We need a six-wheeled bomb disposal robot for police and army squads. They order one at a time, each with its own extras, and I expect about 30 a year. An operator drives it up to a suspect object, looks it over, picks it up or works on it, and carries it away. It has to pass an 850 mm doorway. Parked, it must fit a van with 2.2 m of floor and 1.6 m of headroom, and weigh no more than 370 kg. Walking pace, say 0.8 m/s, will do, but it must get up a 100 mm kerb.

The arm must hold 40 kg at full stretch straight ahead on level ground, and reach at least 1.4 m beyond the front wheels. It must also swing 40 kg round to the side and hold it 0.8 m clear of the wheels. The gripper should open to 200 mm. Beside it go two of the customer's certified disposal tools, closed units with a 44 mm barrel, 492 mm long and 2.4 kg each. The operator needs to see the way ahead and behind, the gripper, and the whole scene from above, and to talk and listen. Control has to survive a blocked radio. One stop must kill all motion but leave the pictures on. It runs on 24 V for four hours, in rain and dust to IP65, and a crew must be able to change the power pack without taking off the arm or wheels.

We're a machining and fabrication shop. Plate and bar come in inch sizes, and at this volume we won't make moulds, dies or casting patterns. Drives, bearings and electronics can be bought.

---

**What decides the design**

The hard case is 40 kg at full stretch inside an 850 mm doorway. I budget 348 kg: hull with drives 119, ballast 18, batteries 60, wheels 47, turret 20, arm with its actuators, mast and claw 84.

**Staying upright**

1. *Six 406 mm tyres at 497 mm pitch, on a 560 mm track.* That gives 1,400 mm over the tyres and 738 mm across them. Ahead, the base's 246 kg × 0.497 m is about 122 kg·m. The overhanging arm takes off some 44, and the load acts 1.78 m beyond the front axle, so about 44 kg would tip the bare robot. An 18 kg steel block under the rear axle adds 18 × 0.994 = 18 kg·m and makes that 54 kg. It hangs 94 mm above the ground, where the hull has 75.
   - Alternative: a track wide enough for the same load abeam. Arm and load make about 175 kg·m about the centre. Divided by 388 kg, that puts the tyre line 0.45 m out and the robot 1.1 m wide, which fails the doorway.
   - So sideways loads are limited by reach. The controller weighs the load from the actuators' currents, reads joint angles and tilt, and stops slewing, driving and reaching out at three quarters of the tipping load.

2. *A gearmotor for every wheel.* Chains from two central motors would have to pass the batteries. These are 306 mm long in a hull 314.6 mm wide inside, which leaves 4.3 mm a side. Each wheel instead has a 400 W motor: 1.27 N·m × 72 × 0.85 = 78 N·m. I estimate 80 N·m for a turn on the spot on dry asphalt with 40 kg in the claw: just over that, but far below their 170 N·m peak. The wheels don't steer, which is simple but makes the tyres scrub.

3. *Two 12 V, 100 Ah lead batteries, low down, before and behind the turret.* Their 60 kg is ballast as well as energy. Each has its own lid.

**Lifting from the turret**

4. *Three like ball-screw actuators of 16 kN and 305 mm stroke, with their feet in one line on the turret.* The outer two move the upper arm, the middle one the forearm.
   - Elbow: the load makes 40 × 9.81 × 1.814 = 712 N·m and the arm's own weight some 520. On the shortest lever, 85 mm, that is 14.5 kN of 16. With under a tenth in hand, this must be worked out again once the arm is weighed.
   - Shoulder: about 1.7 kN·m, against 2 × 16 kN × 96 mm = 3.1 kN·m.
   - Alternative: a geared elbow. It would need over three times the rating of the wrist's 382 N·m reducer, carried at the end of the upper arm.
   - The price is coupled joints. The elbow has its whole 115 degrees only with the shoulder raised some 70 degrees.

5. *Upper arm: two beams of 6.35 mm plate on 12.7 mm bars, tied by a plate.* They leave the middle free for the forearm's actuator. The links turn on 30 mm hardened pins in bronze bushes.

6. *Forearm: 127 mm square tube, 6.35 mm wall.* The 84 mm wide actuator must swing into it through a slot, and the pitch drive and cables lie inside. The tube is weakest along this slot, ahead of the last screws of the elbow's side plates. There the bending is about 900 N·m on a section modulus of some 60,000 mm³, or 15 MPa. Even three times that at a hole's edge is far below the 276 MPa at which 6061-T6 yields, so contents set the size, not strength.

7. *A 330 mm four-point slewing ring.* Twelve M10 screws on 232 mm hold the turret: 4 × 1,700 / (12 × 0.232) = 2.4 kN each, against a preload of over 25 kN in class 8.8. The drive gives 0.48 × 250 × 80/18 × 0.72 = 384 N·m.

**Wrist, claw and tools**

8. *Pitch by a 160:1 strain wave reducer.* The load asks 40 × 9.81 × 0.614 = 241 N·m and the wrist about 50, against 382. Its crossed roller bearing carries one side of the wrist and a pin the other.

9. *Jaws on a self-locking M12 screw.* It needs no brake. A 4,500 N pull gives 2,250 × 38/208 = 411 N at each pad. The nut slides on two hardened rods, so a load on one finger doesn't bend the screw.

10. *The two tools sit in split clamps beside the claw,* bored 44 mm, so the certified units aren't modified.

**Seeing, talking and stopping**

11. *Four cameras with lamps:* nose, rear, wrist, and a pan and tilt head on the forearm. A microphone and speaker sit in the nose. A fibre modem on the rear wall carries control and picture when radio fails.

12. *A stop button in series with the contactor's coil.* It cuts every drive. Spring brakes hold wheels, turret, arm and roll. Radio and cameras have their own fused tap ahead of the contactor and stay live.

13. *Cables.* A 14-way slip ring carries supply, bus and picture into the turret. One trunk climbs a beam and loops round the elbow to a node board in the forearm's bay, and a second trunk runs on to a like board in the wrist. A small capsule slip ring feeds the jaw motor.

**How the shop makes it, at 30 a year**

- Hull: 5052 plate and sheet with 6061 bars, cut, bent and welded, then powder coated. Threads near the seams are chased after welding.
- Guards, hood and bent covers: 5052 sheet, laser-cut and bent.
- Deck, turret, arm plates, wrist: 6061 plate, cut or milled. Bores that must line up are cut in one set-up or line-reamed after dowelling.
- Roll shaft, palm, finger plates: 7075, where the claw's load is concentrated.
- Shoulder, elbow and actuator pins, stub axles and the jaw screw: 42CrMo4, turned. These pins are induction-hardened and ground.
- Ballast: 38.1 mm steel plate, sawn and painted, its sides milled 9.5 mm lower to pass under the wheel drives' flanges.
- Bought: wheels, motors, actuators, reducer, slewing ring, slip rings, cameras, radio, bearings, batteries.

**Assembly and service**

1. Weld and coat the hull. Build the six wheel drives on the bench.
2. Fit the middle drives and guards, then the end axles with theirs. The rear axle's housing comes with the ballast screwed under it.
3. Fit tray, boards, modem, drive cameras and hull cables. Close the axles.
4. Fit deck with slewing ring, then turret and slip ring.
5. Fit batteries and lids.
6. Pin in the upper arm, then the middle actuator, the forearm and the outer actuators.
7. Add wrist, tools and mast. Lay the arm's cables, close the covers, mount the wheels.

To change a battery, take off its lid, its leads and the padded bar, then lift it out by its straps. For the rear one, first drive the upper arm up: its parked beams are 289 mm apart and overhang the 306 mm battery. If the pack is flat, the fresh one does this from beside the robot, through a lead in the kit with a 15 A fuse, which joins its two batteries in series and fits the charging socket. First undo the isolator's nut, so that it stays behind on its leads, and take off the rear lid. Take the link between the batteries off the rear one and cap its end, so that the flat pack draws nothing. Only then plug in the lead, turn the key on and drive the arm up, hands clear. Turn the key off and unplug the lead before reaching in. The middle actuator's foot pin comes out only after one outer actuator is unpinned.

**Check against the brief**

- Doorway 850 mm: met, 738 mm.
- Van, 2.2 m of floor and 1.6 m of headroom: met, 1.95 m long and 1.42 m high to the antenna tips, as parked.
- 370 kg: to be checked by weighing the first one. I estimate 330 + 18 kg of ballast = 348 kg, and each kilogram that the stronger jaws add makes 2.5 kg with its ballast.
- 40 kg at full stretch ahead: to be tested. By calculation, standing on the level, the bare robot would have only 4 kg in hand before tipping, and driving, slewing or reaching out there would be limited to 33 kg. So the rear axle carries 18 kg of ballast: (78 + 18 × 0.994) / 1.78 = 54 kg then tips it, and three quarters of that is 40.4 kg. That is bare on estimated weights, so a tipping test must settle the ballast. With the arm astern the ballast adds nothing, and the limit there stays 33 kg. Each kilogram that the stronger jaws add asks some 1.5 kg more ballast, and the elbow's actuator, with 1.5 kN in hand, must be checked for it. The wheel motors must be checked for 388 kg, load included: a turn on the spot asks about 80 N·m, just over their rated 78.
- Reach 1.4 m: met, 1.58 m beyond the front tyres at the pads' middle.
- 40 kg to the side: met by calculation at 1.3 m from the turret's axis, 0.93 m clear of the tyres, where no less than 40 / 0.75 = 53 kg tips it. At 1.6 m the limit is 26 kg and at full stretch 4 kg. This is the design's main weakness, and it relies on controller firmware still to be written. At the limit this also stops the arm from reaching out, and it must be tested with weights.
- Grip on 40 kg: missed on smooth or wet loads, and to be tested on others. By friction alone the pads need a coefficient of 392 / (2 × 411) = 0.48, so smooth loads should be slung. Wet ones may slip too: the jaws must pull 9,000 N, which halves this to 0.24, with motor, screw and links sized anew, and with them the roll shaft, whose 34 mm bore the motor already fills.
- Gripper 200 mm: met, 227 mm at the pads' inner ends.
- 0.8 m/s: met, 42 rpm on a 203 mm radius is 0.89 m/s.
- 100 mm kerb: to be tested. I estimate 140 N·m a wheel, and with the ballast 9 × 9.81 × 0.175 = 15 N·m more at the rear, against a 170 N·m peak.
- 24 V: met. Four hours: to be tested. Lead batteries rated 100 Ah over 20 hours give only some 80 Ah in four, so 24 × 80 / 4 = 480 W on average, and hard driving takes far more. The buyer must say how much of the time is driving, and the average be worked out from that.
- IP65: missed in the battery rooms, which must breathe through meshed louvres that let fine dust in. Dust-tight membrane vents must replace these, their area worked out for the batteries' hydrogen. The camera head's tilt pin runs in its cover without a seal, and needs one. Elsewhere to be tested: joints have foam, O-rings or sealant.
- Tools, views, sound, second control link, stop: met in the layout.
- Each customer's extras: places to fix them are there, a bar with two M8 threads on the forearm and blanked M5 threads on wrist, mast and camera head. Weight on the arm eats into the 40.4 kg, so tipping must be worked out for each order.
- No moulds, dies or casting patterns: met, all made pieces are cut, machined or bent from stock.
- Power pack change: met, with arm and wheels in place, but the arm must be raised for the rear battery. If the pack is flat, the fresh one feeds the robot through the charging socket, ahead of the contactor, so that the stop still works. Lifting the bare arm, one joint at a time, takes at most some 0.8 / 3.1 × 23.4 = 6 A, and radio and cameras 2 A, of the 10 A that the socket's wires are laid out for. Each battery weighs 30 kg, a lift for two people.

The model below still lacks three changes, the stronger jaws, the dust-tight vents and the tilt pin's seal, and the kit's lead for a flat pack isn't drawn yet. All must be in before it is released.

design.py (build123d, millimetres) builds the pieces and their assembly, and ends with product, the parts list, where each made piece names the folder of its shop programs. Its other words: bodies: what moves as one, the first standing still; joins: how the copies of a body hold; joints: a tree, each at 0 in the pose drawn; stops: copies that meet at the end of a range; loops: pins that close a linkage; couples: gears, screws, belts and cables; rolls: how it runs on the floor; order: each copy with the way it comes from, and how far; show: about six seconds of the product at work; along: threaded on before the wire is fixed; yearly: how many are made in a year; spec: the ratings, loads, sizes and flows of such a product; drives: what moves each axis; tools: tool points with their payload; harnesses: wires and cables with their ends, holds and runs, cut to length. Part 1 of 5:

FILE: design.py
"""Six-wheeled heavy bomb disposal robot. It faces -y; +x is its left side."""

from collections import defaultdict
from math import acos, atan2, cos, degrees, hypot, pi, radians, sin, tan

from build123d import *


# Inch plate, and clearance holes for metric screws
T3, T5, T6, T10, T13, T16, T19, T32, T38 = 3.04, 4.76, 6.35, 9.53, 12.7, 15.88, 19.05, 31.75, 38.1
CLEAR = {3: 3.4, 4: 4.5, 5: 5.5, 6: 6.6, 8: 9, 10: 11}
SUNK, COUNTERBORE = {6: 13.5}, {6: (11, 6.5), 8: (14, 8.5)}  # countersink for ISO 10642; counterbores for ISO 4762, with their depth
RUN, SLIP, PRESS, LEAD_IN = 0.05, 0.1, 0.08, 0.5  # play of a running fit and of a spigot, a bush's oversize, a seat's chamfer
RING_FIT, ROUGH_PLAY = 0.01, 0.5  # grip of a bearing's ring; play between welded, bent, sawn or raw faces
BUSH_SHRINK, DOWEL_D, DOWEL_L = 0.06, 8, 24  # what a bush's bore loses as it is pressed in; dowels ISO 2338
DOWEL_PLAY, DOWEL_FLOAT = 0.03, 1  # dowels are tight in one piece; play in the other's hole and across its slot, and room each way along the slot
DOWEL_SEAT = DOWEL_D + DOWEL_PLAY
GROMMET_D, GROMMET_L, GROMMET_LIP = 20, 10, 2
GROMMET_MID = (GROMMET_L - GROMMET_LIP) / 2
THIN_BEND, THICK_BEND = 4, 10  # inside radii on the brake
EDGE_BREAK = 0.3  # cut edges that a hand meets are chamfered or tumbled; they are drawn square
PX, NX, PY, NY, PZ, NZ = (1, 0, 0), (-1, 0, 0), (0, 1, 0), (0, -1, 0), (0, 0, 1), (0, 0, -1)
SIDES = (1, -1)


def circle_of(count, diameter, start=0, at=(0, 0)):
    turns = [radians(start + 360 * k / count) for k in range(count)]
    return [(at[0] + diameter / 2 * cos(t), at[1] + diameter / 2 * sin(t)) for t in turns]


def grid(firsts, seconds):
    return [(a, b) for a in firsts for b in seconds]


def both(*sizes):
    return [side * size for size in sizes for side in SIDES]


def moved(points, by):
    return [(a + by[0], b + by[1]) for a, b in points]


# Wheels. Sizes along an axle count from the robot's middle plane.
TYRE_R, AXLE_PITCH, HALF_TRACK, KNOBS = 203, 497, 280, 24
RIM_DISC, RIM_PILOT, WHEEL_BOLTS = 6, 60, circle_of(4, 101.6, 45)  # 4 on 4 inch
HUB_FACE = HALF_TRACK - RIM_DISC
POD_D, POD_BORE, POD_SPIGOT, POD_FLANGE_D, POD_FLANGE, POD_NOSE_D = 118, 106, 114, 156, 13, 76
POD_SCREWS = circle_of(4, 138, 45)
SHAFT_D, BEARING_D, BEARING_W, SEAL_BORE, SEAL_W, SHOULDER_D = 30, 62, 17.25, 40, 7, 55  # two bearings 30206 back to back, seal DIN 3760
CONE_W, CUP_W = 16, 14  # inner and outer ring of a 30206, to ISO 355
MOTOR_FACE, WHEEL_MOTOR_L, SLEW_MOTOR_L, MOTOR_D, MOTOR_SCREWS = 200, 194, 178, 80, circle_of(4, 90, 45)
MOTOR_LEAD = (0, 45, -95)  # where the cable leaves the terminal box
INNER_BEARING, OUTER_BEARING, POD_END, HUB_END, STUB_D = 207.5, 233, 258, 284, 20
HUB_WASHER = 5
HUB_KEY, MOTOR_KEY, KEY_L = 270.5, 188, {6: 28, 8: 22}  # keys DIN 6885 A: their places, and their lengths by width

# Hull
HULL_X, HULL_Y, KEEL_Z, DECK_Z, BILGE = 170, 385, 75, 410, 50
DECK_FOOT, INSIDE_X, INSIDE_Y, FLOOR_Z = DECK_Z - T13, HULL_X - T13, HULL_Y - T6, KEEL_Z + T6
FOAM_T, FOAM_GAP, REBATE = 4, 2.7, 2.5  # the hull's gasket, free and squeezed, and its ledge in the sides
WALL_TOP = DECK_FOOT - FOAM_GAP
BELLY = [(-HULL_Y, WALL_TOP), (-HULL_Y, KEEL_Z + BILGE), (BILGE - HULL_Y, KEEL_Z),
         (HULL_Y - BILGE, KEEL_Z), (HULL_Y, KEEL_Z + BILGE), (HULL_Y, WALL_TOP)]
DECK_Y, LID_TOP = 172, DECK_FOOT + T6
BULKHEAD_Y, SEAM_BAR_Y, TRAY_BAR_Y, TRAY_Z, TRAY = 148, 165.5, 135, 270, (264, 288)
SERVICE_Z, SERVICE_WINDOW, SERVICE_SCREWS = 315, (190, 86), grid(both(102), both(40)) + grid([0], both(50))
WHEEL_WAY, CAMERA_LANE, OUTER_LANE, LOW_WAY_Z, HIGH_WAY = 55, 90, 125, 105, (128, 364)  # where cables pass the bulkheads
THICK_WAYS, THIN_WAYS = grid(both(WHEEL_WAY), [LOW_WAY_Z]) + grid(both(HIGH_WAY[0]), HIGH_WAY[1:]), grid([CAMERA_LANE, *both(OUTER_LANE)], [LOW_WAY_Z])
DECK_SCREW_Y, LID_SCREW_Y, WALL_MID = both(98, 116, 134), (206, 275, 344), HULL_X - T13 / 2
GUARD_X, GUARD = 327, [(-215, 318), (-128, 432), (128, 432), (215, 318)]
GUARD_SCREW_Y, WEB_SCREWS = (-100, -35, 35, 100), grid(both(35, 105), [350])
BATTERY, BATTERY_Y, BATTERY_Z, POST_X, POST_Y, POST_H, STUD_D = (306, 168, 208), 272, 135, 118, 50, 18, 8  # BCI group 27
BATTERY_TOP, MAT_T, BUFFER_T, CUSHION_T, CUSHION_GAP = BATTERY_Z + BATTERY[2], 3, 4, 6, 4  # rubber under and beside it; foam on its top, free and squeezed
CRADLE_Y, CRADLE_Z, CRADLE_LIP = BATTERY[1] / 2 + 1 + T3, BATTERY_Z - MAT_T - T3, BATTERY_Z + 35
CRADLE = [(-CRADLE_Y, CRADLE_LIP), (-CRADLE_Y, CRADLE_Z), (CRADLE_Y, CRADLE_Z), (CRADLE_Y, CRADLE_LIP)]
BAR_Z, BAR_END, BAR_SCREW_Y = BATTERY_TOP + CUSHION_GAP + T13 / 2, INSIDE_X - ROUGH_PLAY / 2, (-10, 10)
BAR_SCREWS = moved(grid(BAR_SCREW_Y, [0]), (BATTERY_Y, BAR_Z))
VENTS, VENT_D = grid(both(314), [366]), 32  # 7 cm2 in and out for each battery, to EN 62485-2
TRAY_TOP, TRAY_SCREW_X = TRAY_Z + T6, both(125)
MAIN_BOARD, MAIN_BOARD_Y, MAIN_HOLES = (236, 112), -86, grid((-112, 0, 112), both(50))
NODE_BOARD, NODE_HOLES, BOARD_T, SPACER_H = (100, 76), grid(both(45), both(33)), 1.6, 5
CONTACTOR_AT, FUSE_AT, FOOT_SCREWS, FOOT_T = (-100, 100), (100, 100), [(0, 36), (0, -36)], 6
TETHER_AT, TETHER_SCREWS, CHARGER_AT = (-108, 368), grid(both(38), [0]), (138, 366)  # on the rear wall
ISOLATOR_AT, BREATHER_AT, PANEL_HOLE = (60, 332), (-138, 130), 22.3  # in the rear lid and the deck; the hole is to IEC 60947-5-1

# Nose
HOOD_X, HOOD = 110, [(-452, 338), (-388, 443), (-315, 443), (-300, LID_TOP + 1)]
HOOD_SLOPE = degrees(atan2(HOOD[1][1] - HOOD[0][1], HOOD[1][0] - HOOD[0][0]))
HOOD_FACE = Pos(0, *HOOD[0]) * Rot(HOOD_SLOPE, 0, 0)  # y runs up the slope, z out of it
HOOD_FACE_SCREWS, HOOD_TOP_SCREWS, HOOD_FOOT_SCREWS = (30, 68), (-372, -332), (-355, -320)
STOP_AT, MICROPHONE_AT, LID_GLAND = (82, 98), (0, 107), (40, -335)
SPEAKER_AT, SPEAKER, SPEAKER_SCREWS = (-50, -352), (50, 50, 22), grid(both(31), [0])  # it sounds through the hood's open front
DRIVE_CAMERA_Z = 380

# End axles, about the axle's middle on the floor; +y points to the hull
AXLE_X, AXLE_Y, AXLE_FACE, AXLE_TOP, AXLE_BOTTOM, AXLE_FLAT = 113, 71, (164, 290), 309, 135, 50
AXLE_ROOF = [(-AXLE_Y, AXLE_FACE[1]), (-AXLE_FLAT, AXLE_TOP), (AXLE_FLAT, AXLE_TOP), (AXLE_Y, AXLE_FACE[1])]
AXLE_PAN = [(AXLE_Y, AXLE_FACE[0]), (AXLE_FLAT, AXLE_BOTTOM), (-AXLE_FLAT, AXLE_BOTTOM), (-AXLE_Y, AXLE_FACE[0])]
AXLE_MID, AXLE_EDGE_X, AXLE_EDGE_Z, AXLE_COVER_Y = sum(AXLE_FACE) / 2, AXLE_X - T13 / 2, (175, 227, 279), both(33)
HATCH_SCREWS = grid((-60, 0, 60), (AXLE_MID - 40, AXLE_MID + 40))
HATCH_WINDOW, HATCH_LEDGE = (110, 58, 10), (118, 66, 14)  # way to the brakes' release levers, and the ledge for its gasket
AXLE_SEAL_W, AXLE_SEAL_T, SEAL_BITE = 7, 6, 1.8  # foam strips, and how deep roof, pan and end plates bed in them
AXLE_REBATE, REBATE_R = AXLE_SEAL_W - SEAL_BITE, 10  # width and run-out of their rebates in face and back
BACK_T, FLANGE_RELIEF, AXLE_WAY_Z, AXLE_WAY_D, BUNG_X = AXLE_PITCH - HULL_Y - AXLE_Y, 9, 240, 36, 7
AXLE_SCREWS, AXLE_DOWELS = grid(both(138), (182, 216, 250)) + grid(both(45), [AXLE_WAY_Z]), grid(both(80), [216])
EYE_BOLTS = grid(both(152), [15])  # to tow, lash and lift by, and to anchor the tether
BALLAST, BALLAST_LAND = (330, 200), 112  # 18 kg under the rear axle; half the width of its top, which lies between the pods' flanges

# Turret
RING_D, RING_H, DISC_D = 330, 42, 370
RACE_D, RACE_H, OUTER_CIRCLE, INNER_CIRCLE = 266, 34, 302, 232
OUTER_BOLTS, INNER_BOLTS = circle_of(12, OUTER_CIRCLE, 15), circle_of(12, INNER_CIRCLE, 15)
SLEW_MODULE, RING_TEETH, SLEW_TEETH, SLEW_SHAFT, SLEW_FACE = 2.5, 80, 18, 20, (19, 45)
SLEW_Y = SLEW_MODULE * (RING_TEETH - SLEW_TEETH) / 2
BASE_Z = DECK_Z + RING_H + T10
BASE_TOP, BASE_FRONT, BASE_REAR = BASE_Z + T16, -195, 132
SHOULDER, RAM_FOOT, RAM_X = (0, 510), (-170, 515), 170
CHEEK_FRONT, CHEEK_REAR, CHEEK_SCREW_Y, CLEVIS_SCREW_Y, FOOT_R = -163, 62, (-150, -90, -32, 32, 50), (-184, -156), 21
CHEEK_DOWEL_Y, OUTER_DOWELS, INNER_DOWELS = (0, -120), circle_of(2, OUTER_CIRCLE), circle_of(2, INNER_CIRCLE)
SLIP_D, SLIP_SCREWS, SLIP_KEY, SLIP_CAP, SLIP_LEAD_Z = 56, circle_of(4, 88), 26, 70, 24
SLIP_WAY, SLIP_COLLAR_T = (45, 45, 10), 6  # the window in the deck that its plugs pass
SLIP_SOCKETS, SOCKET_L = {"elbow ram": -60, "left ram": -25, "right ram": 220, "arm trunk": 150}, 6

# Upper arm, about the shoulder: y runs to the elbow
UPPER_L, UPPER_ANGLE, BEAM_H, BEAM_GAP, BEAM_END_R = 620, 33.5, 76.2, T38, 31
BEAM_W = BEAM_GAP + 2 * T6
ROW_Y, ROW_Z = [75 + 38 * k for k in range(13)], BEAM_H / 2 - T13 / 2
BAR_ENDS, EAR, EAR_R = (58, 548), (602, 89), 22
TIE_Y = (94, 132, 170)
BOSS_D, BOSS_SPIGOT, BUSH_D, BUSH_L, BUSH_FLANGE = 54, 44, 34, 20, 2
FORK_GAP = BEAM_W + 2 * BUSH_FLANGE + 0.4
FORK_W = FORK_GAP + 2 * T16
PIN_D, PIN_CAP_SCREWS = 16, circle_of(3, 44, 90)
PIN_SEAT, PIN_BUSH_L, PIN_BUSH_FLANGE = 20, 7, 1.5
RAM_W, RAM_H, RAM_TAIL, RAM_NOSE, ROD_D, RAM_SHUT, RAM_STROKE = 84, 62, 30, 400, 28, 440, 305
RAM_LEAD, RAM_WIPER = (RAM_W / 2 + 14, 55, -8), 18

# Forearm, about the elbow: y runs forward, x to the robot's right
FORE_L, FORE_ANGLE, TUBE, TUBE_ENDS = 1200, 2.5, 127, (-110, 1100)
TUBE_HALF = TUBE / 2
TUBE_IN, ELBOW_X = TUBE_HALF - T6, TUBE_HALF + T10
BAY_TOP, BAY_FRONT = 108, 490
BAY = [(TUBE_ENDS[0], -TUBE_HALF), (TUBE_ENDS[0], BAY_TOP), (310, BAY_TOP), (BAY_FRONT, TUBE_HALF + 1)]
BAY_SCREW_Y, BAY_REAR_Z = (-85, 30, 160, 285), (-35, 55)
ELBOW_CHEEK_SCREWS = grid([335], (-42, 0, 42)) + grid([262], both(14, 42)) + grid([187], (-42, -14)) + grid([-70], both(42))
SLEEVE_SCREWS, SLEEVE_FLANGE, SLEEVE_END = circle_of(4, 64, 45), 11, RAM_X - FORK_GAP / 2 - ELBOW_X - ROUGH_PLAY
ELBOW_RAM, RAM_SLEEVE_D, EYE_W, RAM_SLOT = (175, 25), 30, 36, (25, 475)
RAM_FLANGE, RAM_FLANGE_SCREWS = 8, circle_of(4, 48, 45)
ANTENNA_AT, ANTENNA_L, BEACON_Y = (-35, 86), 485, -82
RADIO_Y, RADIO_SCREWS, BAY_BOARD_Y, BAY_WAY_Y = 75, grid(both(48), both(25)), 200, 325
ARM_SOCKET, TUBE_CLIPS, TUBE_WAY = (40, 510), [(704, 37), (704, -3), (630, -37)], (880, -28)
LOOP_CLIP_Y, BAY_WAY_D = 1015, 50
BAY_WAYS = {"pitch motor": (-15, 5, 6.5), "wrist trunk": (-5, -10, 8), "mast": (2, 13, 5), "bay socket": (14, -3, 7.5)}  # x, y and bore in the bay's bung
ACCESS_Y, ACCESS_WINDOW, ACCESS_SCREWS = 667, (130, 90), grid(both(73), (-38, 0, 38))  # hand hole in the right side
TUBE_PLUG, TUBE_BLANK_Y, RAIL_Y, RAIL_L, RAIL_SCREWS = (770, -9), 869, 668, 104, grid([0], both(38))

# Wrist pitch, about its axis
WRIST_DROP, CASE_R, CASE_FACE, CASE_WEB, CASE_TAIL, MOTOR_ROOM = 28, 82, -8, 12, -165, 124
CASE_PLUG, CASE_TOP, TUBE_MOUTH = TUBE_IN - ROUGH_PLAY / 2, WRIST_DROP + TUBE_HALF, TUBE_ENDS[1] - FORE_L
CASE_SCREWS = {side: moved(grid([-143], rows), (0, WRIST_DROP)) for side, rows in zip(SIDES, ((-40, 32), (-40, -4, 32)))}
CASE_TOP_SCREWS = grid(both(38), (-150, -115))
REDUCER_RATIO, REDUCER_D, REDUCER_FLANGE, REDUCER_PILOT, REDUCER_CIRCLE, OUTPUT_D = 160, 160, 23, 110, 144, 100  # strain wave unit of size 40
WRIST_X, REDUCER_SCREWS, OUTPUT_SCREWS = 65, circle_of(8, REDUCER_CIRCLE), circle_of(8, 68)
REDUCER_L, GENERATOR_FACE = WRIST_X + CASE_FACE, 20  # from the reducer's mounting face
CASE_COVER_SCREWS, CASE_COVER_DOWELS = circle_of(6, REDUCER_CIRCLE, 5), circle_of(2, REDUCER_CIRCLE, 35)
COVER_DOWEL_SEAT = 4 + DOWEL_PLAY
PITCH_MOTOR_D, PITCH_MOTOR_L, PITCH_HEAD, PITCH_PILOT, PITCH_SHAFT, PITCH_MOTOR_SCREWS = 40, 200, 42, 40, 12, [(-38, -20), (38, -20), (38, 28)]
WRIST_PIN_SEAT, WRIST_PIN_FLANGE, WRIST_PIN_SCREWS = 18, 5, circle_of(3, 30, 90)

# Wrist and claw, about the pitch axis: y runs to the finger tips
WRIST_ANGLE, WRIST_FRONT, WRIST_TOP, WRIST_BOTTOM, TIP_Y = 30, 290, 73.5, -56, 640
WRIST_OUT, WRIST_ROOF = WRIST_X + T10, WRIST_TOP + T6
REAR_WALL, MID_WALL, FRONT_WALL = 120, 229, WRIST_FRONT - T19
WALL_Y = (REAR_WALL + T10 / 2, MID_WALL + T16 / 2, FRONT_WALL + T19 / 2)
WALL_SCREW_Z, REAR_SCREW_Z, WRIST_COVER_X = (-42, 8), (-42, 8, 53), both(40)
CHEEK_BLANKS = [(38, 38), (40, -61), (100, -66), (185, -60), (207, 71)]  # screws that blank the holes for accessories
WRIST_SOCKET, WRIST_BOARD_Y, WRIST_GLAND = (160, 10), 176, (50, 150)
ROLL_D, ROLL_BEARING, ROLL_BEARING_W, ROLL_TAIL, ROLL_BORE = 50, 72, 12, 222, 34  # bearing 6910
ROLL_MODULE, ROLL_TEETH, ROLL_PINION_TEETH, ROLL_GEAR_Y = 1.5, 60, 17, (248, 264)
ROLL_MOTOR = circle_of(1, ROLL_MODULE * (ROLL_TEETH + ROLL_PINION_TEETH), 135)[0]
ROLL_MOTOR_SCREWS, CAPSULE_SCREWS, JAW_MOTOR_SCREWS = circle_of(4, 32), circle_of(3, 40, 60), circle_of(4, 26, 45)
COLLAR_D, COLLAR_L, COLLAR_SCREWS, DRUM_D, PALM_Y = 100, 16, circle_of(4, 88, 45), 76, 362
JAW_MOTOR_FACE, PALM_BASE, PALM_SCREWS, PALM_DOWELS = 340, 18, grid(both(28), both(9)), grid(both(22), [0])
KNUCKLE, CRANK, LINK_L, POST_D = (60, 412), (-38, -12), 24, 12
FINGER_GAP, FINGER_L, PAD_T, JAW_L, JAW_W = T32 + 0.45, TIP_Y - KNUCKLE[1], 4, 52, 22
FINGER_POSTS, JAW_FACE = [(0, 0), CRANK, (29, 68), (22, 112), (0, 150)], PAD_T + 0.3 - KNUCKLE[0]
JAW_SCREWS = grid([JAW_FACE + JAW_W / 2], (FINGER_L - 40, FINGER_L - 12))
NUT_X, NUT_Y, JAW_PITCH, LINK_SLOT = KNUCKLE[0] + CRANK[0], KNUCKLE[1] + CRANK[1] + LINK_L, 1.75, (T13 + 0.3, 20)
JAW_TRAVEL, CRANK_R, NUT_HALF, GUIDE_X, GUIDE_Z, GUIDE_TAIL = -2 * CRANK[1], 9.5, 10, 9.5, 36, -24  # the nut's guide, about its pins
JAW_RODS, JAW_ROD_D, JAW_ROD_ROOT, JAW_ROD_STUD = grid([0], both(26)), 13, PALM_Y - 20, 12
SADDLE_Y, SADDLE_T, SADDLE_FLAT, SADDLE_ANGLE, SADDLE_BORE = NUT_Y + NUT_HALF + JAW_TRAVEL, 14, 8, 20, 13
NUT_REACH, JAW_WASHER, JAM_NUT = NUT_X + 9, 1.5, 6
THRUST_D, THRUST_W, THRUST_RELIEF = 26, 9, (27, 5)  # thrust bearing 51101, and the bore in which its shaft washer and cage run free
COUPLING_W, COUPLING_R = THRUST_RELIEF[0], 6.5  # square pocket under the palm, for the jaw screw's head and the motor's screws
TOOL_X, TOOL_Z, TOOL_D, TOOL_ENDS, BRACKET_Y, BRACKET_SCREW_Z = 190, 68, 44, (70, 562), (205, 258), (-30, 55)
CLAMP_SCREW, SHELF_SCREW_X = 30, (108, 138)
STAND_BEND, STAND_LEG, STAND_TILT = (116, 180), 80, 20  # the camera looks down at the jaws
STAND_TOP = Pos(0, *STAND_BEND) * Rot(-STAND_TILT, 0, 0)
STAND = [(215, WRIST_ROOF), (165, WRIST_ROOF), STAND_BEND, *circle_of(1, 2 * STAND_LEG, 180 - STAND_TILT, STAND_BEND)]
STAND_W, STAND_SCREWS, WRIST_CAMERA_Y = 72, grid(both(22), [198]), -107
MODULE_Y, MODULE_SCREWS, MODULE_WAY = 245, grid(both(40), [0]), (22, -21)

# Cameras, about the lens axis: y runs from the back to the face
CAMERA = [(52, 33, 10), (-52, 33, 10), (-52, -5, 10), (-32, -35, 10), (32, -35, 10), (52, -5, 10)]
CAMERA_ROOM = [(30, 27, 9), (-30, 27, 9), (-46, 15, 9), (-46, -3, 9), (-18, -26, 9), (18, -26, 9), (46, -3, 9), (46, 15, 9)]
GASKET_T, GASKET_GAP, GASKET_W = 1.5, 1.2, 3  # free, and squeezed on its ledge in the body
CAMERA_FOOT, ZOOM_L, DRIVE_L, LENS_D, LAMP_D, LAMPS = 35, 124, 62, 32, 20, grid(both(32), [6])
FACE_SCREWS, BLOCK_SCREWS = grid(both(44), [26]) + grid(both(28), [-28]), grid(both(16), [-16])
CAMERA_FOOT_SCREWS, ZOOM_BLOCK, DRIVE_BLOCK = grid(both(12), (45, 70)), 85, 24
CAMERA_WALL_SCREWS, CAMERA_WAY = grid(both(30), [4]) + [(0, -20)], (0, -4)
CORD, CORD_GROOVE = 1.5, (1.2, 2)  # O-rings round lens and lamps, in the middle of the face; depth from the bore and width of their grooves
JAW_SHANK = 12  # the jaw screw's plain shank runs in an O-ring 12 x 1.5
JAW_GLAND = (JAW_SHANK + 2 * CORD_GROOVE[0], CORD_GROOVE[1])  # its recess in the palm, which the thrust bearing closes

# Mast and its head, about the top of the post
MAST_Y, MAST_H, MAST_D, MAST_SCREWS = 570, 140, 38, circle_of(4, 64, 45)
HEAD_X, HEAD_R, HEAD_FLOOR, HEAD_WALL, TILT_Z, HEAD_GLAND = 42, 38, 5, 7, 80, (20, 45)
HEAD_SCREWS = grid(both(HEAD_R - HEAD_WALL / 2), (20, TILT_Z))
MAST_BLANKS, HEAD_BLANKS = grid([0], (61, 96)), grid(both(18), [TILT_Z - 2]) + [(10, 43)]  # screws that blank the holes for accessories
SERVO_D, SERVO_L, SERVO_SHAFT, SERVO_SCREWS, HORN_SCREWS = 44, 28, 20, circle_of(4, 36, 45), circle_of(4, 18, 45)
YOKE_X, YOKE_W, YOKE_TOP, TILT_FLANGE = HEAD_X + 3, 50, TILT_Z + 42, 5
TILT_FLOAT, TILT_JOURNAL = 1.2, 8  # the tilt pin floats in the head's cover: the gap at its shoulder, and its journal's length
YOKE = [(-YOKE_X, TILT_Z - YOKE_W / 2), (-YOKE_X, YOKE_TOP), (YOKE_X, YOKE_TOP), (YOKE_X, TILT_Z - YOKE_W / 2)]
YOKE_SCREWS, MAST_CAMERA_Y = grid(both(28), both(14)), -5

# The links' frames as the robot stands
UPPER = Pos(0, *SHOULDER) * Rot(UPPER_ANGLE, 0, 0)
FORE = UPPER * Pos(0, UPPER_L, 0) * Rot(FORE_ANGLE - UPPER_ANGLE, 0, 0) * Rot(0, 0, 180)
PITCH = FORE * Pos(0, FORE_L, -WRIST_DROP)
WRIST = PITCH * Rot(FORE_ANGLE - WRIST_ANGLE, 0, 0)
HEAD = FORE * Pos(0, MAST_Y, TUBE_HALF + MAST_H)
ON_BASE, HANGING = (Align.CENTER, Align.CENTER, Align.MIN), (Align.CENTER, Align.CENTER, Align.MAX)


# ---------------------------------------------------------------- sketches and features

def at_x(x, points):
    return [(x, y, z) for y, z in points]


def at_y(y, points):
    return [(x, y, z) for x, z in points]


def at_z(z, points):
    return [(x, y, z) for x, y in points]


def facing(way, at=(0, 0, 0)):
    """The place at a point whose z axis points that way."""
    return Plane(at, x_dir=PY if way[0] else PX, z_dir=way).location


def closed(arcs):
    """A face from corners and three-point arcs, joined by straight lines."""
    edges = []
    for this, after in zip(arcs, arcs[1:] + arcs[:1]):
        if len(this) == 3:
            edges.append(Edge.make_three_point_arc(*this))
        if (this[-1] - after[0]).length > 1e-6:
            edges.append(Edge.make_line(this[-1], after[0]))
    return Face(Wire(edges))


def outline(*corners):
    """A face through corners (x, y), rounded where a radius follows."""
    points, arcs = [Vector(*c[:2]) for c in corners], []
    for k, (corner, p) in enumerate(zip(corners, points)):
        if len(corner) == 2:
            arcs.append([p])
            continue
        a, b, r = (points[k - 1] - p).normalized(), (points[(k + 1) % len(points)] - p).normalized(), corner[2]
        half = acos(a.dot(b)) / 2
        arcs.append([p + a * (r / tan(half)), p + (a + b).normalized() * (r / sin(half) - r), p + b * (r / tan(half))])
    return closed(arcs)


def lobes(*circles):
    """A face drawn anticlockwise round circles (x, y, radius); a negative radius is a hollow."""
    normals = [atan2(b[1] - a[1], b[0] - a[0]) - acos((a[2] - b[2]) / hypot(b[0] - a[0], b[1] - a[1]))
               for a, b in zip(circles, circles[1:] + circles[:1])]
    arcs = []
    for k, (x, y, r) in enumerate(circles):
        start = normals[k - 1]
        turn = (normals[k] - start) % (2 * pi if r > 0 else -2 * pi)
        arcs.append([Vector(x + r * cos(start + turn * f), y + r * sin(start + turn * f)) for f in ((0, 0.5, 1) if r else [0])])
    return closed(arcs)


def strip(path, thickness, radius):
    """The section of a bent sheet that lies on the left of its path."""
    points = [Vector(*p) for p in path]
    ways = [(b - a).normalized() for a, b in zip(points, points[1:])]
    near, far = [], []
    for p, before, after in zip(points, ways[:1] + ways, ways + ways[-1:]):
        q = p + Vector(PZ).cross(before + after) * (thickness / (1 + before.dot(after)))
        turn = before.cross(after).Z
        radii = [(), ()] if abs(turn) < 1e-9 else [(radius + thickness,), (radius,)][::1 if turn > 0 else -1]
        near.append((p.X, p.Y, *radii[0]))
        far.append((q.X, q.Y, *radii[1]))
    return outline(*near, *far[::-1])


def rounded(path, radius):
    return [path[0], *[(*p, radius) for p in path[1:-1]], path[-1]]


def trimmed(path, by):
    """The path, a little shorter at both ends; a negative size makes it longer."""
    first, last = [tuple(Vector(*p) + (Vector(*q) - Vector(*p)).normalized() * by)[:2] for p, q in (path[:2], path[:-3:-1])]
    return [first, *path[1:-1], last]


def other_half(half):
    return [(c[0], -c[1], *c[2:]) for c in half[::-1]]


def half_section(*corners):
    """The face that is revolved about z, from corners (diameter, z), chamfered where a size follows."""
    points, out = [Vector(c[0] / 2, 0, c[1]) for c in corners], []
    for k, (corner, p) in enumerate(zip(corners, points)):
        beside = (points[k - 1], points[(k + 1) % len(points)])
        out += [p + (q - p).normalized() * corner[2] for q in beside] if len(corner) == 3 else [p]
    return Face(Wire.make_polygon(out))


def gear_outline(module, teeth, backlash, tip=1.0, root=1.25):
    """Involute teeth of 20 degrees, the first of them on +x."""
    pitch = module * teeth / 2
    base, top, foot = pitch * cos(radians(20)), pitch + tip * module, pitch - root * module
    involute = lambda r: tan(acos(min(base / r, 1))) - acos(min(base / r, 1))
    half = lambda r: pi / 2 / teeth - backlash / 2 / pitch + involute(pitch) - involute(r)
    low, arcs = max(base, foot), []
    for k in range(teeth):
        for side in (-1, 1):
            on = lambda r: Vector(r, 0).rotate(Axis.Z, degrees(2 * pi * k / teeth + side * half(r)))
            flank = [[on(r) for r in (low, (2 * low + top) / 3, top)[::-side]]]
            arcs += (([[on(foot)]] if foot < low else []) + flank)[::-side]
    return closed(arcs)


def holes(points, way, diameter, depth):
    """Holes into the face that looks that way. One at a thread's size is tapped."""
    with Locations(*[facing(way, p) for p in points]):
        Cylinder(diameter / 2, depth, align=HANGING, mode=Mode.SUBTRACT)


def seats(points, way, diameter, depth, mouth=None):
    """Holes with a lead-in chamfer, or countersunk to the size of their mouth."""
    mouth = mouth or diameter + 2 * LEAD_IN
    holes(points, way, diameter, depth)
    with Locations(*[facing(way, p) for p in points]):
        Cone(diameter / 2, mouth / 2, (mouth - diameter) / 2, align=HANGING, mode=Mode.SUBTRACT)


def hole_and_slot(points, way, width, depth, bore=seats):
    """Takes a pair of dowels: the hole locates, and the slot, which points at it, only clocks."""
    hole, slot = points
    bore([hole], way, width, depth)
    with BuildSketch(Plane(slot, x_dir=Vector(hole) - Vector(slot), z_dir=way)) as pocket:
        SlotCenterToCenter(2 * DOWEL_FLOAT, width)
    extrude(pocket.sketch, amount=-depth, mode=Mode.SUBTRACT)


def counterbores(points, way, screw, depth):
    holes(points, way, CLEAR[screw], depth)
    holes(points, way, *COUNTERBORE[screw])


def bosses(points, way, diameter, height):
    with Locations(*[facing(way, p) for p in points]):
        Cylinder(diameter / 2, height, align=ON_BASE)


def block(xs, ys, zs, mode=Mode.ADD):
    with Locations((sum(xs) / 2, sum(ys) / 2, sum(zs) / 2)):
        Box(*[abs(b - a) for a, b in (xs, ys, zs)], mode=mode)


KEY_HEIGHT, KEY_SEAT, KEY_WAY = {3: 3, 4: 4, 6: 6, 8: 7}, {3: 1.8, 4: 2.5, 6: 3.5, 8: 4}, {3: 1.4, 4: 1.8, 6: 2.8, 8: 3.3}  # DIN 6885


def key_seat(diameter, width, z):
    with BuildSketch(Plane.YZ.offset(diameter / 2 - KEY_SEAT[width])) as pocket:
        with Locations((0, z)):
            SlotOverall(KEY_L[width], width, rotation=90)
    extrude(pocket.sketch, amount=width, mode=Mode.SUBTRACT)


def keyway(diameter, width, zs):
    block((0, diameter / 2 + KEY_WAY[width]), both(width / 2), zs, Mode.SUBTRACT)


def fitted_key(diameter, width, zs):
    block((0, diameter / 2 - KEY_SEAT[width] + KEY_HEIGHT[width]), both(width / 2), zs)


# ---------------------------------------------------------------- hull

def hull_outline():
    return outline((-HULL_Y, DECK_FOOT), *rounded(BELLY, THICK_BEND + T6)[1:-1], (HULL_Y, DECK_FOOT))


def make_hull_side():
    with BuildPart() as side:
        with BuildSketch(Plane.YZ):
            add(hull_outline())
        extrude(amount=T13)
        block((0, REBATE), both(HULL_Y), (WALL_TOP, DECK_FOOT), Mode.SUBTRACT)
        holes([(T13, 0, TYRE_R)], PX, POD_SPIGOT, T13)
        holes(at_x(T13, moved(POD_SCREWS, (0, TYRE_R))), PX, 10, T13)
        holes(at_x(T13, WEB_SCREWS), PX, 6, T13)
        holes([(T13, end * y, z) for y, z in BAR_SCREWS for end in SIDES], PX, CLEAR[6], T13)
        holes(at_x(T13, VENTS), PX, VENT_D, T13)
        holes(at_z(DECK_FOOT, grid([T13 / 2], DECK_SCREW_Y + both(*LID_SCREW_Y))), PZ, 6, 15)
    return side.part


def make_belly():  # its ends stand upright to the top
    with BuildPart() as belly:
        with BuildSketch(Plane.YZ):
            add(strip(BELLY, T6, THICK_BEND))
        extrude(amount=INSIDE_X, both=True)
        for end in SIDES:
            y, way = end * HULL_Y, (0, end, 0)
            holes([(0, y, AXLE_WAY_Z)], way, AXLE_WAY_D, T6)
            holes(at_y(y, AXLE_SCREWS), way, CLEAR[10], T6)
            holes(at_y(y, AXLE_DOWELS), way, DOWEL_D + SLIP, T6)
            holes(at_y(y, moved(CAMERA_WALL_SCREWS, (0, DRIVE_CAMERA_Z))), way, CLEAR[6], T6)
            holes(at_y(y, moved([CAMERA_WAY], (0, DRIVE_CAMERA_Z))), way, 14, T6)
        holes(at_y(HULL_Y, [CHARGER_AT]), PY, 16, T6)
        holes(at_y(HULL_Y, [TETHER_AT]), PY, 14, T6)
        holes(at_y(HULL_Y, moved(TETHER_SCREWS, TETHER_AT)), PY, 5, T6)
    return belly.part


def make_bulkhead():  # shuts a battery's vented room off from the switchgear
    with BuildPart() as bulkhead:
        block(both(INSIDE_X), (0, T10), (FLOOR_Z, WALL_TOP - T13))
        with BuildSketch(Plane.XZ):
            with Locations((0, SERVICE_Z)):
                RectangleRounded(*SERVICE_WINDOW, 12)
        extrude(amount=-T10, mode=Mode.SUBTRACT)
        holes(at_y(T10, moved(SERVICE_SCREWS, (0, SERVICE_Z))), PY, 5, T10)
        holes(at_y(T10, THICK_WAYS + THIN_WAYS), PY, GROMMET_D, T10)
    return bulkhead.part


def window_cover(size, screws):
    with BuildPart() as cover:
        with BuildSketch():
            RectangleRounded(*size, 10)
        extrude(amount=T3)
        holes(at_z(T3, screws), PZ, CLEAR[5], T3)
    return cover.part


def make_service_cover():  # the way to fuses and plugs, with the deck and the arm in place
    return window_cover((220, 116), SERVICE_SCREWS)


def make_seam_bar():  # caps a bulkhead, under the seam between deck and lid
    with BuildPart() as bar:
        block(both(INSIDE_X), both(T38 / 2), both(T13 / 2))
    return bar.part


def make_tray_bar():
    with BuildPart() as bar:
        block(both(INSIDE_X), both(T13 / 2), both(T38 / 2))
        holes(at_z(T38 / 2, grid(TRAY_SCREW_X, [0])), PZ, 5, 10)
    return bar.part


def make_battery_cradle():  # the cables to the hull's end run under it
    with BuildPart() as cradle:
        with BuildSketch(Plane.YZ):
            add(strip(CRADLE, T3, THIN_BEND))
        extrude(amount=INSIDE_X, both=True)
    return cradle.part


def make_hull_gasket():  # lies inside the screws; its cross strips, on two bars, close the seams between deck and lids
    wide = 2 * (INSIDE_X + REBATE)
    with BuildPart() as gasket:
        with BuildSketch():
            RectangleRounded(wide, 2 * HULL_Y, 1)
            RectangleRounded(wide - 2 * FOAM_T, 2 * DECK_Y - 20, 3, mode=Mode.SUBTRACT)
            with Locations(*grid([0], both((INSIDE_Y + DECK_Y + 10) / 2))):
                RectangleRounded(wide - 2 * FOAM_T, INSIDE_Y - DECK_Y - 10, 3, mode=Mode.SUBTRACT)
        extrude(amount=FOAM_T)
    return gasket.part


def make_deck():
    with BuildPart() as deck:
        with BuildSketch():
            RectangleRounded(2 * HULL_X, 2 * DECK_Y, 2)
            RectangleRounded(*SLIP_WAY, mode=Mode.SUBTRACT)
        extrude(amount=T13)
        seats([(0, SLEW_Y, 0)], NZ, BEARING_D, T13)
        holes(at_z(T13, moved(MOTOR_SCREWS, (0, SLEW_Y)) + grid(both(WALL_MID), DECK_SCREW_Y)), PZ, CLEAR[6], T13)
        holes(at_z(T13, OUTER_BOLTS), PZ, 10, T13)
        hole_and_slot(at_z(T13, OUTER_DOWELS), PZ, DOWEL_SEAT, T13)  # the slot lies across the gears' line of centres, so their distance holds
        holes(at_z(T13, [BREATHER_AT]), PZ, 12, T13)  # M12 x 1.5
    return deck.part


def make_slip_collar():  # holds the slip ring's shaft still, and gives to its run-out
    with BuildPart() as collar:
        with BuildSketch():
            RectangleRounded(*SLIP_WAY)
            RectangleRounded(SLIP_KEY, SLIP_KEY, 5, mode=Mode.SUBTRACT)
        extrude(amount=SLIP_COLLAR_T)
    return collar.part


def battery_lid(end):
    with BuildPart() as lid:
        with BuildSketch():
            with Locations((0, end * (HULL_Y + DECK_Y + 0.5) / 2)):
                RectangleRounded(2 * HULL_X, HULL_Y - DECK_Y - 0.5, 2)
        extrude(amount=T6)
        holes([(x, end * y, T6) for x, y in grid(both(WALL_MID), LID_SCREW_Y)], PZ, CLEAR[6], T6)
    return lid.part


def make_rear_lid():
    blank = battery_lid(1)
    with BuildPart() as lid:
        add(blank)
        holes(at_z(T6, [ISOLATOR_AT]), PZ, PANEL_HOLE, T6)
    return lid.part


def make_front_lid():
    blank = battery_lid(-1)
    with BuildPart() as lid:
        add(blank)
        holes(at_z(T6, grid(both(HOOD_X - T10 / 2), HOOD_FOOT_SCREWS)), PZ, CLEAR[5], T6)
        holes(at_z(T6, [LID_GLAND]), PZ, 12, T6)  # gland M12 x 1.5
        holes(at_z(T6, moved(SPEAKER_SCREWS, SPEAKER_AT)), PZ, 5, T6)
    return lid.part


def make_guard():
    with BuildPart() as guard:
        with BuildSketch(Plane.YZ):
            add(strip(GUARD, T5, THICK_BEND))
        extrude(amount=GUARD_X - HULL_X)
        holes(at_z(GUARD[1][1] + T5, grid([T13 / 2], GUARD_SCREW_Y)), PZ, CLEAR[6], T5)
    return guard.part


def make_guard_web():
    with BuildPart() as web:
        with BuildSketch(Plane.YZ):
            add(outline((*GUARD[0], 2), *rounded(GUARD, THICK_BEND)[1:-1], (*GUARD[-1], 2)))
        extrude(amount=T13)
        holes(at_x(T13, WEB_SCREWS), PX, CLEAR[6], T13)
        holes(at_z(GUARD[1][1], grid([T13 / 2], GUARD_SCREW_Y)), PZ, 6, 14)
    return web.part


def make_hood():
    edge = both(HOOD_X - T10 / 2)
    with BuildPart() as hood:
        with BuildSketch(Plane.YZ):
            add(strip(HOOD, T3, THIN_BEND))
        extrude(amount=HOOD_X + 2, both=True)
        with BuildSketch(Plane(HOOD_FACE)):
            RectangleRounded(108, 182, 4)
            with Locations(STOP_AT):
                Circle(PANEL_HOLE / 2)
            with Locations(MICROPHONE_AT):
                Circle(6.15)
            with Locations(*grid(edge, HOOD_FACE_SCREWS)):
                Circle(CLEAR[5] / 2)
        extrude(amount=T3, mode=Mode.SUBTRACT)
        holes(at_z(HOOD[1][1] + T3, grid(edge, HOOD_TOP_SCREWS)), PZ, CLEAR[5], T3)
    return hood.part


def make_hood_cheek():
    with BuildPart() as cheek:
        with BuildSketch(Plane.YZ):
            add(outline((*HOOD[0], 2), *rounded(HOOD, THIN_BEND)[1:-1], (HOOD[-1][0], LID_TOP),
                        (-HULL_Y - 3, LID_TOP, 2), (-HULL_Y - 3, HOOD[0][1], 2)))
        extrude(amount=T10)
        holes(at_z(HOOD[1][1], grid([T10 / 2], HOOD_TOP_SCREWS)), PZ, 5, 11)
        holes(at_z(LID_TOP, grid([T10 / 2], HOOD_FOOT_SCREWS)), NZ, 5, 12)
        with Locations(HOOD_FACE):
            holes(at_z(0, grid([T10 / 2], HOOD_FACE_SCREWS)), PZ, 5, 11)
    return cheek.part


def make_tray():
    with BuildPart() as tray:
        with BuildSketch():
            RectangleRounded(*TRAY, 5)
            with Locations((0, 49)):
                RectangleRounded(136, 148, 15, mode=Mode.SUBTRACT)
        extrude(amount=T6)
        holes(at_z(T6, grid(TRAY_SCREW_X, both(TRAY_BAR_Y))), PZ, CLEAR[5], T6)
        holes(at_z(T6, moved(MAIN_HOLES, (0, MAIN_BOARD_Y))), PZ, 3, T6)
        holes(at_z(T6, moved(FOOT_SCREWS, CONTACTOR_AT) + moved(FOOT_SCREWS, FUSE_AT)), PZ, 5, T6)
    return tray.part


def make_cross_bar():  # holds a battery down; its screws lie between the tyres
    with BuildPart() as bar:
        with BuildSketch(Plane.YZ):
            Rectangle(T38, T13)
        extrude(amount=BAR_END, both=True)
        for side in SIDES:
            holes(at_x(side * BAR_END, grid(BAR_SCREW_Y, [0])), (side, 0, 0), 6, 15)
    return bar.part


def make_battery_mat():
    with BuildPart() as mat:
        with BuildSketch():
            RectangleRounded(BATTERY[0] - 16, BATTERY[1] - 16, 10)
        extrude(amount=MAT_T)
    return mat.part


def battery_strip(thickness):
    with BuildPart() as pad:
        with BuildSketch():
            RectangleRounded(120, 36, 4)
        extrude(amount=thickness)
    return pad.part


def make_battery_pad():
    return battery_strip(CUSHION_T)


def make_battery_buffer():
    return battery_strip(BUFFER_T)


def circuit_board(size, fixings):
    with BuildPart() as board:
        with BuildSketch():
            Rectangle(*size)
        extrude(amount=BOARD_T)
        holes(at_z(BOARD_T, fixings), PZ, 3.2, BOARD_T)
    return board.part


def make_main_board():
    return circuit_board(MAIN_BOARD, MAIN_HOLES)


def make_node_board():
    return circuit_board(NODE_BOARD, NODE_HOLES)


# ---------------------------------------------------------------- axles and wheel drives

def make_axle_end():
    with BuildPart() as end:
        with BuildSketch(Plane.YZ):
            add(outline(*rounded(AXLE_ROOF, THIN_BEND), *rounded(AXLE_PAN, THIN_BEND)))
        extrude(amount=T13)
        seats([(T13, 0, TYRE_R)], PX, POD_SPIGOT, T13)
        holes(at_x(T13, moved(POD_SCREWS, (0, TYRE_R))), PX, 10, T13)
        for side, z in zip(SIDES, (AXLE_TOP, AXLE_BOTTOM)):
            holes(at_y(side * AXLE_Y, grid([T13 / 2], AXLE_EDGE_Z)), (0, side, 0), 6, 12.5)
            holes(at_z(z, grid([T13 / 2], AXLE_COVER_Y)), (0, 0, side), 5, 11)
    return end.part


def seal_rebates():
    """Along the top and bottom edges of an axle's face and back; they run out beyond the end plates."""
    x = AXLE_X + REBATE_R
    corners = [(-x, -AXLE_SEAL_T), (x, -AXLE_SEAL_T), (x, 2 * REBATE_R), (-x, 2 * REBATE_R)]
    return [Plane.XZ * outline(*[(side * a, edge + side * b, REBATE_R) for a, b in corners]) for side, edge in zip(SIDES, AXLE_FACE[::-1])]


def make_axle_face():
    with BuildPart() as face:
        with BuildSketch(Plane.XZ):
            with Locations((0, AXLE_MID)):
                RectangleRounded(2 * AXLE_X, AXLE_FACE[1] - AXLE_FACE[0], 2)
                RectangleRounded(*HATCH_WINDOW, mode=Mode.SUBTRACT)
        extrude(amount=T10)
        with BuildSketch(Plane.XZ.offset(T10)):
            with Locations((0, AXLE_MID)):
                RectangleRounded(*HATCH_LEDGE)
        extrude(amount=-FOAM_GAP, mode=Mode.SUBTRACT)
        for rebate in seal_rebates():
            extrude(rebate, AXLE_REBATE, NY, mode=Mode.SUBTRACT)
        holes(at_y(0, grid(both(AXLE_EDGE_X), AXLE_EDGE_Z)), PY, CLEAR[6], T10)
        holes(at_y(0, HATCH_SCREWS), PY, 6, T10)
    return face.part


def make_axle_hatch():
    with BuildPart() as hatch:
        with BuildSketch(Plane.XZ):
            with Locations((0, AXLE_MID)):
                RectangleRounded(144, 104, 10)
        extrude(amount=T3)
        holes(at_y(0, HATCH_SCREWS), PY, CLEAR[6], T3)
    return hatch.part


def make_hatch_gasket():  # closed-cell foam with a self-adhesive back
    with BuildPart() as gasket:
        with BuildSketch():
            RectangleRounded(*HATCH_LEDGE)
            RectangleRounded(*HATCH_WINDOW, mode=Mode.SUBTRACT)
        extrude(amount=FOAM_T)
    return gasket.part


def make_axle_seal():  # closed-cell foam with a self-adhesive back; the edge of roof or pan beds in it, and the end plates pinch its ends
    with BuildPart() as seal:
        with BuildSketch():
            Rectangle(2 * AXLE_X, AXLE_SEAL_W)
        extrude(amount=AXLE_SEAL_T)
    return seal.part


def flange_relief(side):
    """Lets a pod's flange pass the axle's back."""
    return Plane.XZ * outline(*[(side * x, z, 10) for x, z in ((AXLE_X, 150), (HULL_X + 14, 150), (HULL_X + 14, 250), (AXLE_X, 250))][::side])


def make_axle_back():  # as wide as the hull, so that it bears on the edges of both sides
    screws = at_y(BACK_T, grid(both(AXLE_EDGE_X), AXLE_EDGE_Z))
    with BuildPart() as back:
        with BuildSketch(Plane.XZ):
            with Locations((0, AXLE_MID)):
                RectangleRounded(2 * HULL_X, AXLE_FACE[1] - AXLE_FACE[0], 2)
        extrude(amount=-BACK_T)
        for side in SIDES:
            extrude(flange_relief(side), FLANGE_RELIEF, PY, mode=Mode.SUBTRACT)
        for rebate in seal_rebates():
            extrude(rebate, AXLE_REBATE, PY, mode=Mode.SUBTRACT)
        seats([(0, BACK_T, AXLE_WAY_Z)], PY, AXLE_WAY_D, BACK_T)
        seats([(0, 0, AXLE_WAY_Z)], NY, AXLE_WAY_D, BACK_T)
        holes(screws, PY, CLEAR[6], BACK_T)
        holes(screws, PY, COUNTERBORE[6][0], BACK_T - T10)
        holes(at_y(BACK_T, AXLE_SCREWS), PY, 10, 21)
        holes(at_y(BACK_T, AXLE_DOWELS), PY, DOWEL_D, DOWEL_L - 6)
        holes(at_z(AXLE_FACE[1], EYE_BOLTS), PZ, 10, 19)
    return back.part


def axle_cover(path, way):
    lap = SEAL_BITE / abs((Vector(*path[0]) - Vector(*path[1])).normalized().Y)
    with BuildPart() as cover:
        with BuildSketch(Plane.YZ):
            add(strip(trimmed(path, -lap), T3, THIN_BEND))
        extrude(amount=AXLE_X - 0.3, both=True)
        holes(at_z(path[1][1] + way * T3, grid(both(AXLE_EDGE_X), AXLE_COVER_Y)), (0, 0, way), CLEAR[5], T3)
    return cover.part


def make_axle_roof():
    return axle_cover(AXLE_ROOF, 1)


def make_axle_pan():
    return axle_cover(AXLE_PAN, -1)


def make_ballast():  # hangs under the rear axle's pan, by the same threads
    length, screws = both(BALLAST[1] / 2), at_z(-T38, grid(both(AXLE_EDGE_X), AXLE_COVER_Y))
    with BuildPart() as ballast:
        block(both(BALLAST_LAND), length, (-T38, 0))
        block(both(BALLAST[0] / 2), length, (-T38, -T10))
        holes(screws, NZ, CLEAR[5], T38)
        holes(screws, NZ, 10, T38 - T13)
    return ballast.part

def pod(root):
    """The housing of one wheel drive, from the wall that carries it to the seal."""
    wall, shoulder = MOTOR_FACE + 10, INNER_BEARING + BEARING_W
    with BuildPart() as housing:
        revolve(half_section((POD_BORE, root - 5, 1), (POD_SPIGOT - SLIP, root - 5, 1), (POD_SPIGOT - SLIP, root), (POD_FLANGE_D, root),
                             (POD_FLANGE_D, root + POD_FLANGE, 1), (POD_D, root + POD_FLANGE), (POD_D, wall, 4), (POD_NOSE_D, wall),
                             (POD_NOSE_D, POD_END, 1), (BEARING_D, POD_END, 1), (BEARING_D, OUTER_BEARING), (SHOULDER_D, OUTER_BEARING),
                             (SHOULDER_D, shoulder), (BEARING_D, shoulder), (BEARING_D, MOTOR_FACE, 0.5), (POD_BORE, MOTOR_FACE)), Axis.Z)
        holes(at_z(root + POD_FLANGE, POD_SCREWS), PZ, CLEAR[10], POD_FLANGE)
        holes(at_z(wall, MOTOR_SCREWS), PZ, CLEAR[6], 10)
    return housing.part


def make_long_pod():
    return pod(AXLE_X)


def make_short_pod():
    return pod(HULL_X)


def make_stub_axle():
    collar, step, tip = INNER_BEARING - 4, HUB_END - 1, HUB_END + 26
    with BuildPart() as axle:
        revolve(half_section((0, 172), (STUB_D - RUN, 172, 1), (STUB_D - RUN, collar), (36, collar), (36, INNER_BEARING), (SHAFT_D, INNER_BEARING),
                             (SHAFT_D, step, 0.5), (16, step), (16, tip, 1.5), (0, tip)), Axis.Z)
        revolve(half_section((13.6, step), (17, step), (17, step + 3.15), (13.6, step + 3.15)), Axis.Z, mode=Mode.SUBTRACT)  # relief of M16 x 1.5
        key_seat(STUB_D, 6, MOTOR_KEY)
        key_seat(SHAFT_D, 8, HUB_KEY)
    return axle.part


def make_bearing_spacer():  # its length sets the bearings' play
    length = OUTER_BEARING + BEARING_W - INNER_BEARING - 2 * CONE_W
    with BuildPart() as spacer:
        revolve(half_section((SHAFT_D + 0.2, 0), (37, 0), (37, length, 0.3), (SHAFT_D + 0.2, length, 0.3)), Axis.Z)
    return spacer.part


def make_hub_washer():
    with BuildPart() as washer:
        revolve(half_section((17, 0), (42, 0), (42, HUB_WASHER, 1), (17, HUB_WASHER)), Axis.Z)
    return washer.part


def make_wheel_hub():
    foot = OUTER_BEARING + BEARING_W
    with BuildPart() as hub:
        revolve(half_section((SHAFT_D + 0.02, foot, 0.5), (SEAL_BORE, foot, 1), (SEAL_BORE, HUB_FACE - 12), (120, HUB_FACE - 12, 1), (120, HUB_FACE, 0.5),
                             (RIM_PILOT - 0.2, HUB_FACE), (RIM_PILOT - 0.2, HUB_END, 1), (SHAFT_D + 0.02, HUB_END, 0.5)), Axis.Z)
        keyway(SHAFT_D, 8, (foot, HUB_END))
        holes(at_z(HUB_FACE, WHEEL_BOLTS), PZ, 10, 12)
    return hub.part


# ---------------------------------------------------------------- turret

def make_slew_pinion():
    with BuildPart() as pinion:
        with BuildSketch(Plane.XY.offset(SLEW_FACE[0])):
            add(gear_outline(SLEW_MODULE, SLEW_TEETH, 0.2))
        extrude(amount=SLEW_FACE[1] - SLEW_FACE[0])
        bosses([(0, 0, 0)], PZ, 36, SLEW_FACE[0])
        seats([(0, 0, 0)], NZ, SLEW_SHAFT, SLEW_FACE[1])
        keyway(SLEW_SHAFT, 6, (0, SLEW_FACE[1]))
        holes([(-18, 0, 13)], NX, 6, 10)
    return pinion.part


def make_turret_disc():
    with BuildPart() as disc:
        with BuildSketch():
            Circle(DISC_D / 2)
            Circle(SLIP_D / 2 + 2, mode=Mode.SUBTRACT)
        extrude(amount=T10)
        holes(at_z(T10, INNER_BOLTS), PZ, CLEAR[10], T10)
        holes(at_z(T10, INNER_DOWELS), PZ, DOWEL_D + ROUGH_PLAY, T10)
    return disc.part


FORK_X = both(FORK_GAP / 2 + T16 / 2)
CHEEK_X = [x + dx for x, dx in grid(both(RAM_X), FORK_X)]
BASE_SCREWS = grid(CHEEK_X, CHEEK_SCREW_Y) + grid(FORK_X, CLEVIS_SCREW_Y)
BASE_DOWELS = grid(CHEEK_X, CHEEK_DOWEL_Y) + grid(FORK_X, RAM_FOOT[:1])


def make_turret_base():
    wide = RAM_X + FORK_W / 2 + 3
    half = [(FORK_W / 2 + 7, BASE_FRONT, 6), (FORK_W / 2 + 35, CHEEK_FRONT, 20), (wide, CHEEK_FRONT, 3),
            (wide, CHEEK_REAR + 3, 6), (120, CHEEK_REAR + 3, 20), (75, BASE_REAR, 60)]
    with BuildPart() as base:
        with BuildSketch():
            add(outline(*half, *[(-x, y, r) for x, y, r in half[::-1]]))
        extrude(amount=T16)
        holes([(0, 0, T16)], PZ, SLIP_D + 0.4, T16)
        holes(at_z(T16, INNER_BOLTS), PZ, CLEAR[10], T16)
        holes(at_z(T16, SLIP_SCREWS), PZ, 5, T16)
        counterbores(at_z(0, BASE_SCREWS), NZ, 8, T16)
        holes(at_z(T16, BASE_DOWELS), PZ, DOWEL_D, T16)
        hole_and_slot(at_z(0, INNER_DOWELS), NZ, DOWEL_SEAT, T16)
    return base.part


def fork_holes(screw_y):
    """The bore for an actuator's foot pin with its set screw, and the threads that fix a cheek or clevis on the base."""
    seats(at_x(T16, [RAM_FOOT]), PX, PIN_D, T16)
    holes([(T16 / 2, RAM_FOOT[0] - FOOT_R - 1, RAM_FOOT[1])], NY, 6, FOOT_R)
    holes(at_z(BASE_TOP, grid([T16 / 2], screw_y)), NZ, 8, 20)


def make_turret_cheek():
    with BuildPart() as cheek:
        with BuildSketch(Plane.YZ):
            add(lobes((CHEEK_FRONT, BASE_TOP, 0), (CHEEK_REAR, BASE_TOP, 0), (CHEEK_REAR - 30, SHOULDER[1] + 18, 30),
                      (-20, SHOULDER[1] + 18, 30), (-118, 530, -28), (*RAM_FOOT, FOOT_R)))
        extrude(amount=T16)
        seats(at_x(T16, [SHOULDER]), PX, SHAFT_D, T16)
        holes(at_x(T16, moved(PIN_CAP_SCREWS, SHOULDER)), PX, 5, T16)
        fork_holes(CHEEK_SCREW_Y)
        hole_and_slot(at_z(BASE_TOP, grid([T16 / 2], CHEEK_DOWEL_Y)), NZ, DOWEL_SEAT, DOWEL_L / 2)
    return cheek.part


def make_ram_clevis():
    with BuildPart() as clevis:
        with BuildSketch(Plane.YZ):
            add(lobes((RAM_FOOT[0] - 24, BASE_TOP, 0), (RAM_FOOT[0] + 24, BASE_TOP, 0), (*RAM_FOOT, FOOT_R)))
        extrude(amount=T16)
        fork_holes(CLEVIS_SCREW_Y)
        seats([(T16 / 2, RAM_FOOT[0], BASE_TOP)], NZ, DOWEL_SEAT, DOWEL_L / 2)
    return clevis.part


def make_shoulder_pin():
    with BuildPart() as pin:
        revolve(half_section((0, -FORK_W), (SHAFT_D - RUN, -FORK_W, 1), (SHAFT_D - RUN, 0), (56, 0), (56, 6, 1), (0, 6)), Axis.Z)
        holes(at_z(6, PIN_CAP_SCREWS), PZ, CLEAR[5], 6)
    return pin.part


def clevis_pin(grip):
    """A headed pin with the groove of an E-clip DIN 6799 12."""
    d, groove = PIN_D - RUN, -grip - 0.2
    with BuildPart() as pin:
        revolve(half_section((0, groove - 5), (d, groove - 5, 1), (d, groove - 1.35), (12, groove - 1.35), (12, groove), (d, groove),
                             (d, 0), (22, 0), (22, 4, 1), (0, 4)), Axis.Z)
    return pin.part


def make_foot_pin():
    return clevis_pin(FORK_W)


def make_middle_pin():  # goes in through the cheeks, so it has a clip at each end
    d, groove = PIN_D - RUN, FORK_W / 2 + 0.2
    half = [(d, groove), (12, groove), (12, groove + 1.35), (d, groove + 1.35), (d, groove + 5, 1), (0, groove + 5)]
    with BuildPart() as pin:
        revolve(half_section(*other_half(half), *half), Axis.Z)
    return pin.part


def make_ear_pin():
    return clevis_pin(BEAM_W + 2 * PIN_BUSH_FLANGE)


def make_forearm_pin():
    return clevis_pin(2 * (ELBOW_X + RAM_FLANGE) + ROUGH_PLAY)


# ---------------------------------------------------------------- upper arm

def make_beam_plate():
    edge = BEAM_H / 2
    with BuildPart() as plate:
        with BuildSketch(Plane.YZ):
            add(lobes((0, 0, BEAM_END_R), (BAR_ENDS[0], 30 - edge, 30), (UPPER_L, 0, edge), (*EAR, EAR_R),
                      (BAR_ENDS[1] - 10, edge + 20, -20), (BAR_ENDS[0], edge - 30, 30)))
        extrude(amount=T6)
        holes(at_x(T6, [(0, 0), (UPPER_L, 0)]), PX, BOSS_SPIGOT, T6)
        holes(at_x(T6, [EAR]), PX, PIN_SEAT, T6)
        holes(at_x(T6, grid(ROW_Y, both(ROW_Z))), PX, CLEAR[6], T6)
    return plate.part


def make_top_bar():
    with BuildPart() as bar:
        with BuildSketch(Plane.XZ.offset(-BAR_ENDS[1])):
            Rectangle(BEAM_GAP, T13)
        extrude(amount=BAR_ENDS[1] - BAR_ENDS[0])
        for side in SIDES:
            holes(at_x(side * BEAM_GAP / 2, grid(ROW_Y, [0])), (side, 0, 0), 6, 12)
    return bar.part


def make_bottom_bar():
    blank = make_top_bar()
    with BuildPart() as bar:
        add(blank)
        holes(at_z(T13 / 2, grid([0], TIE_Y)), PZ, 8, T13)
    return bar.part
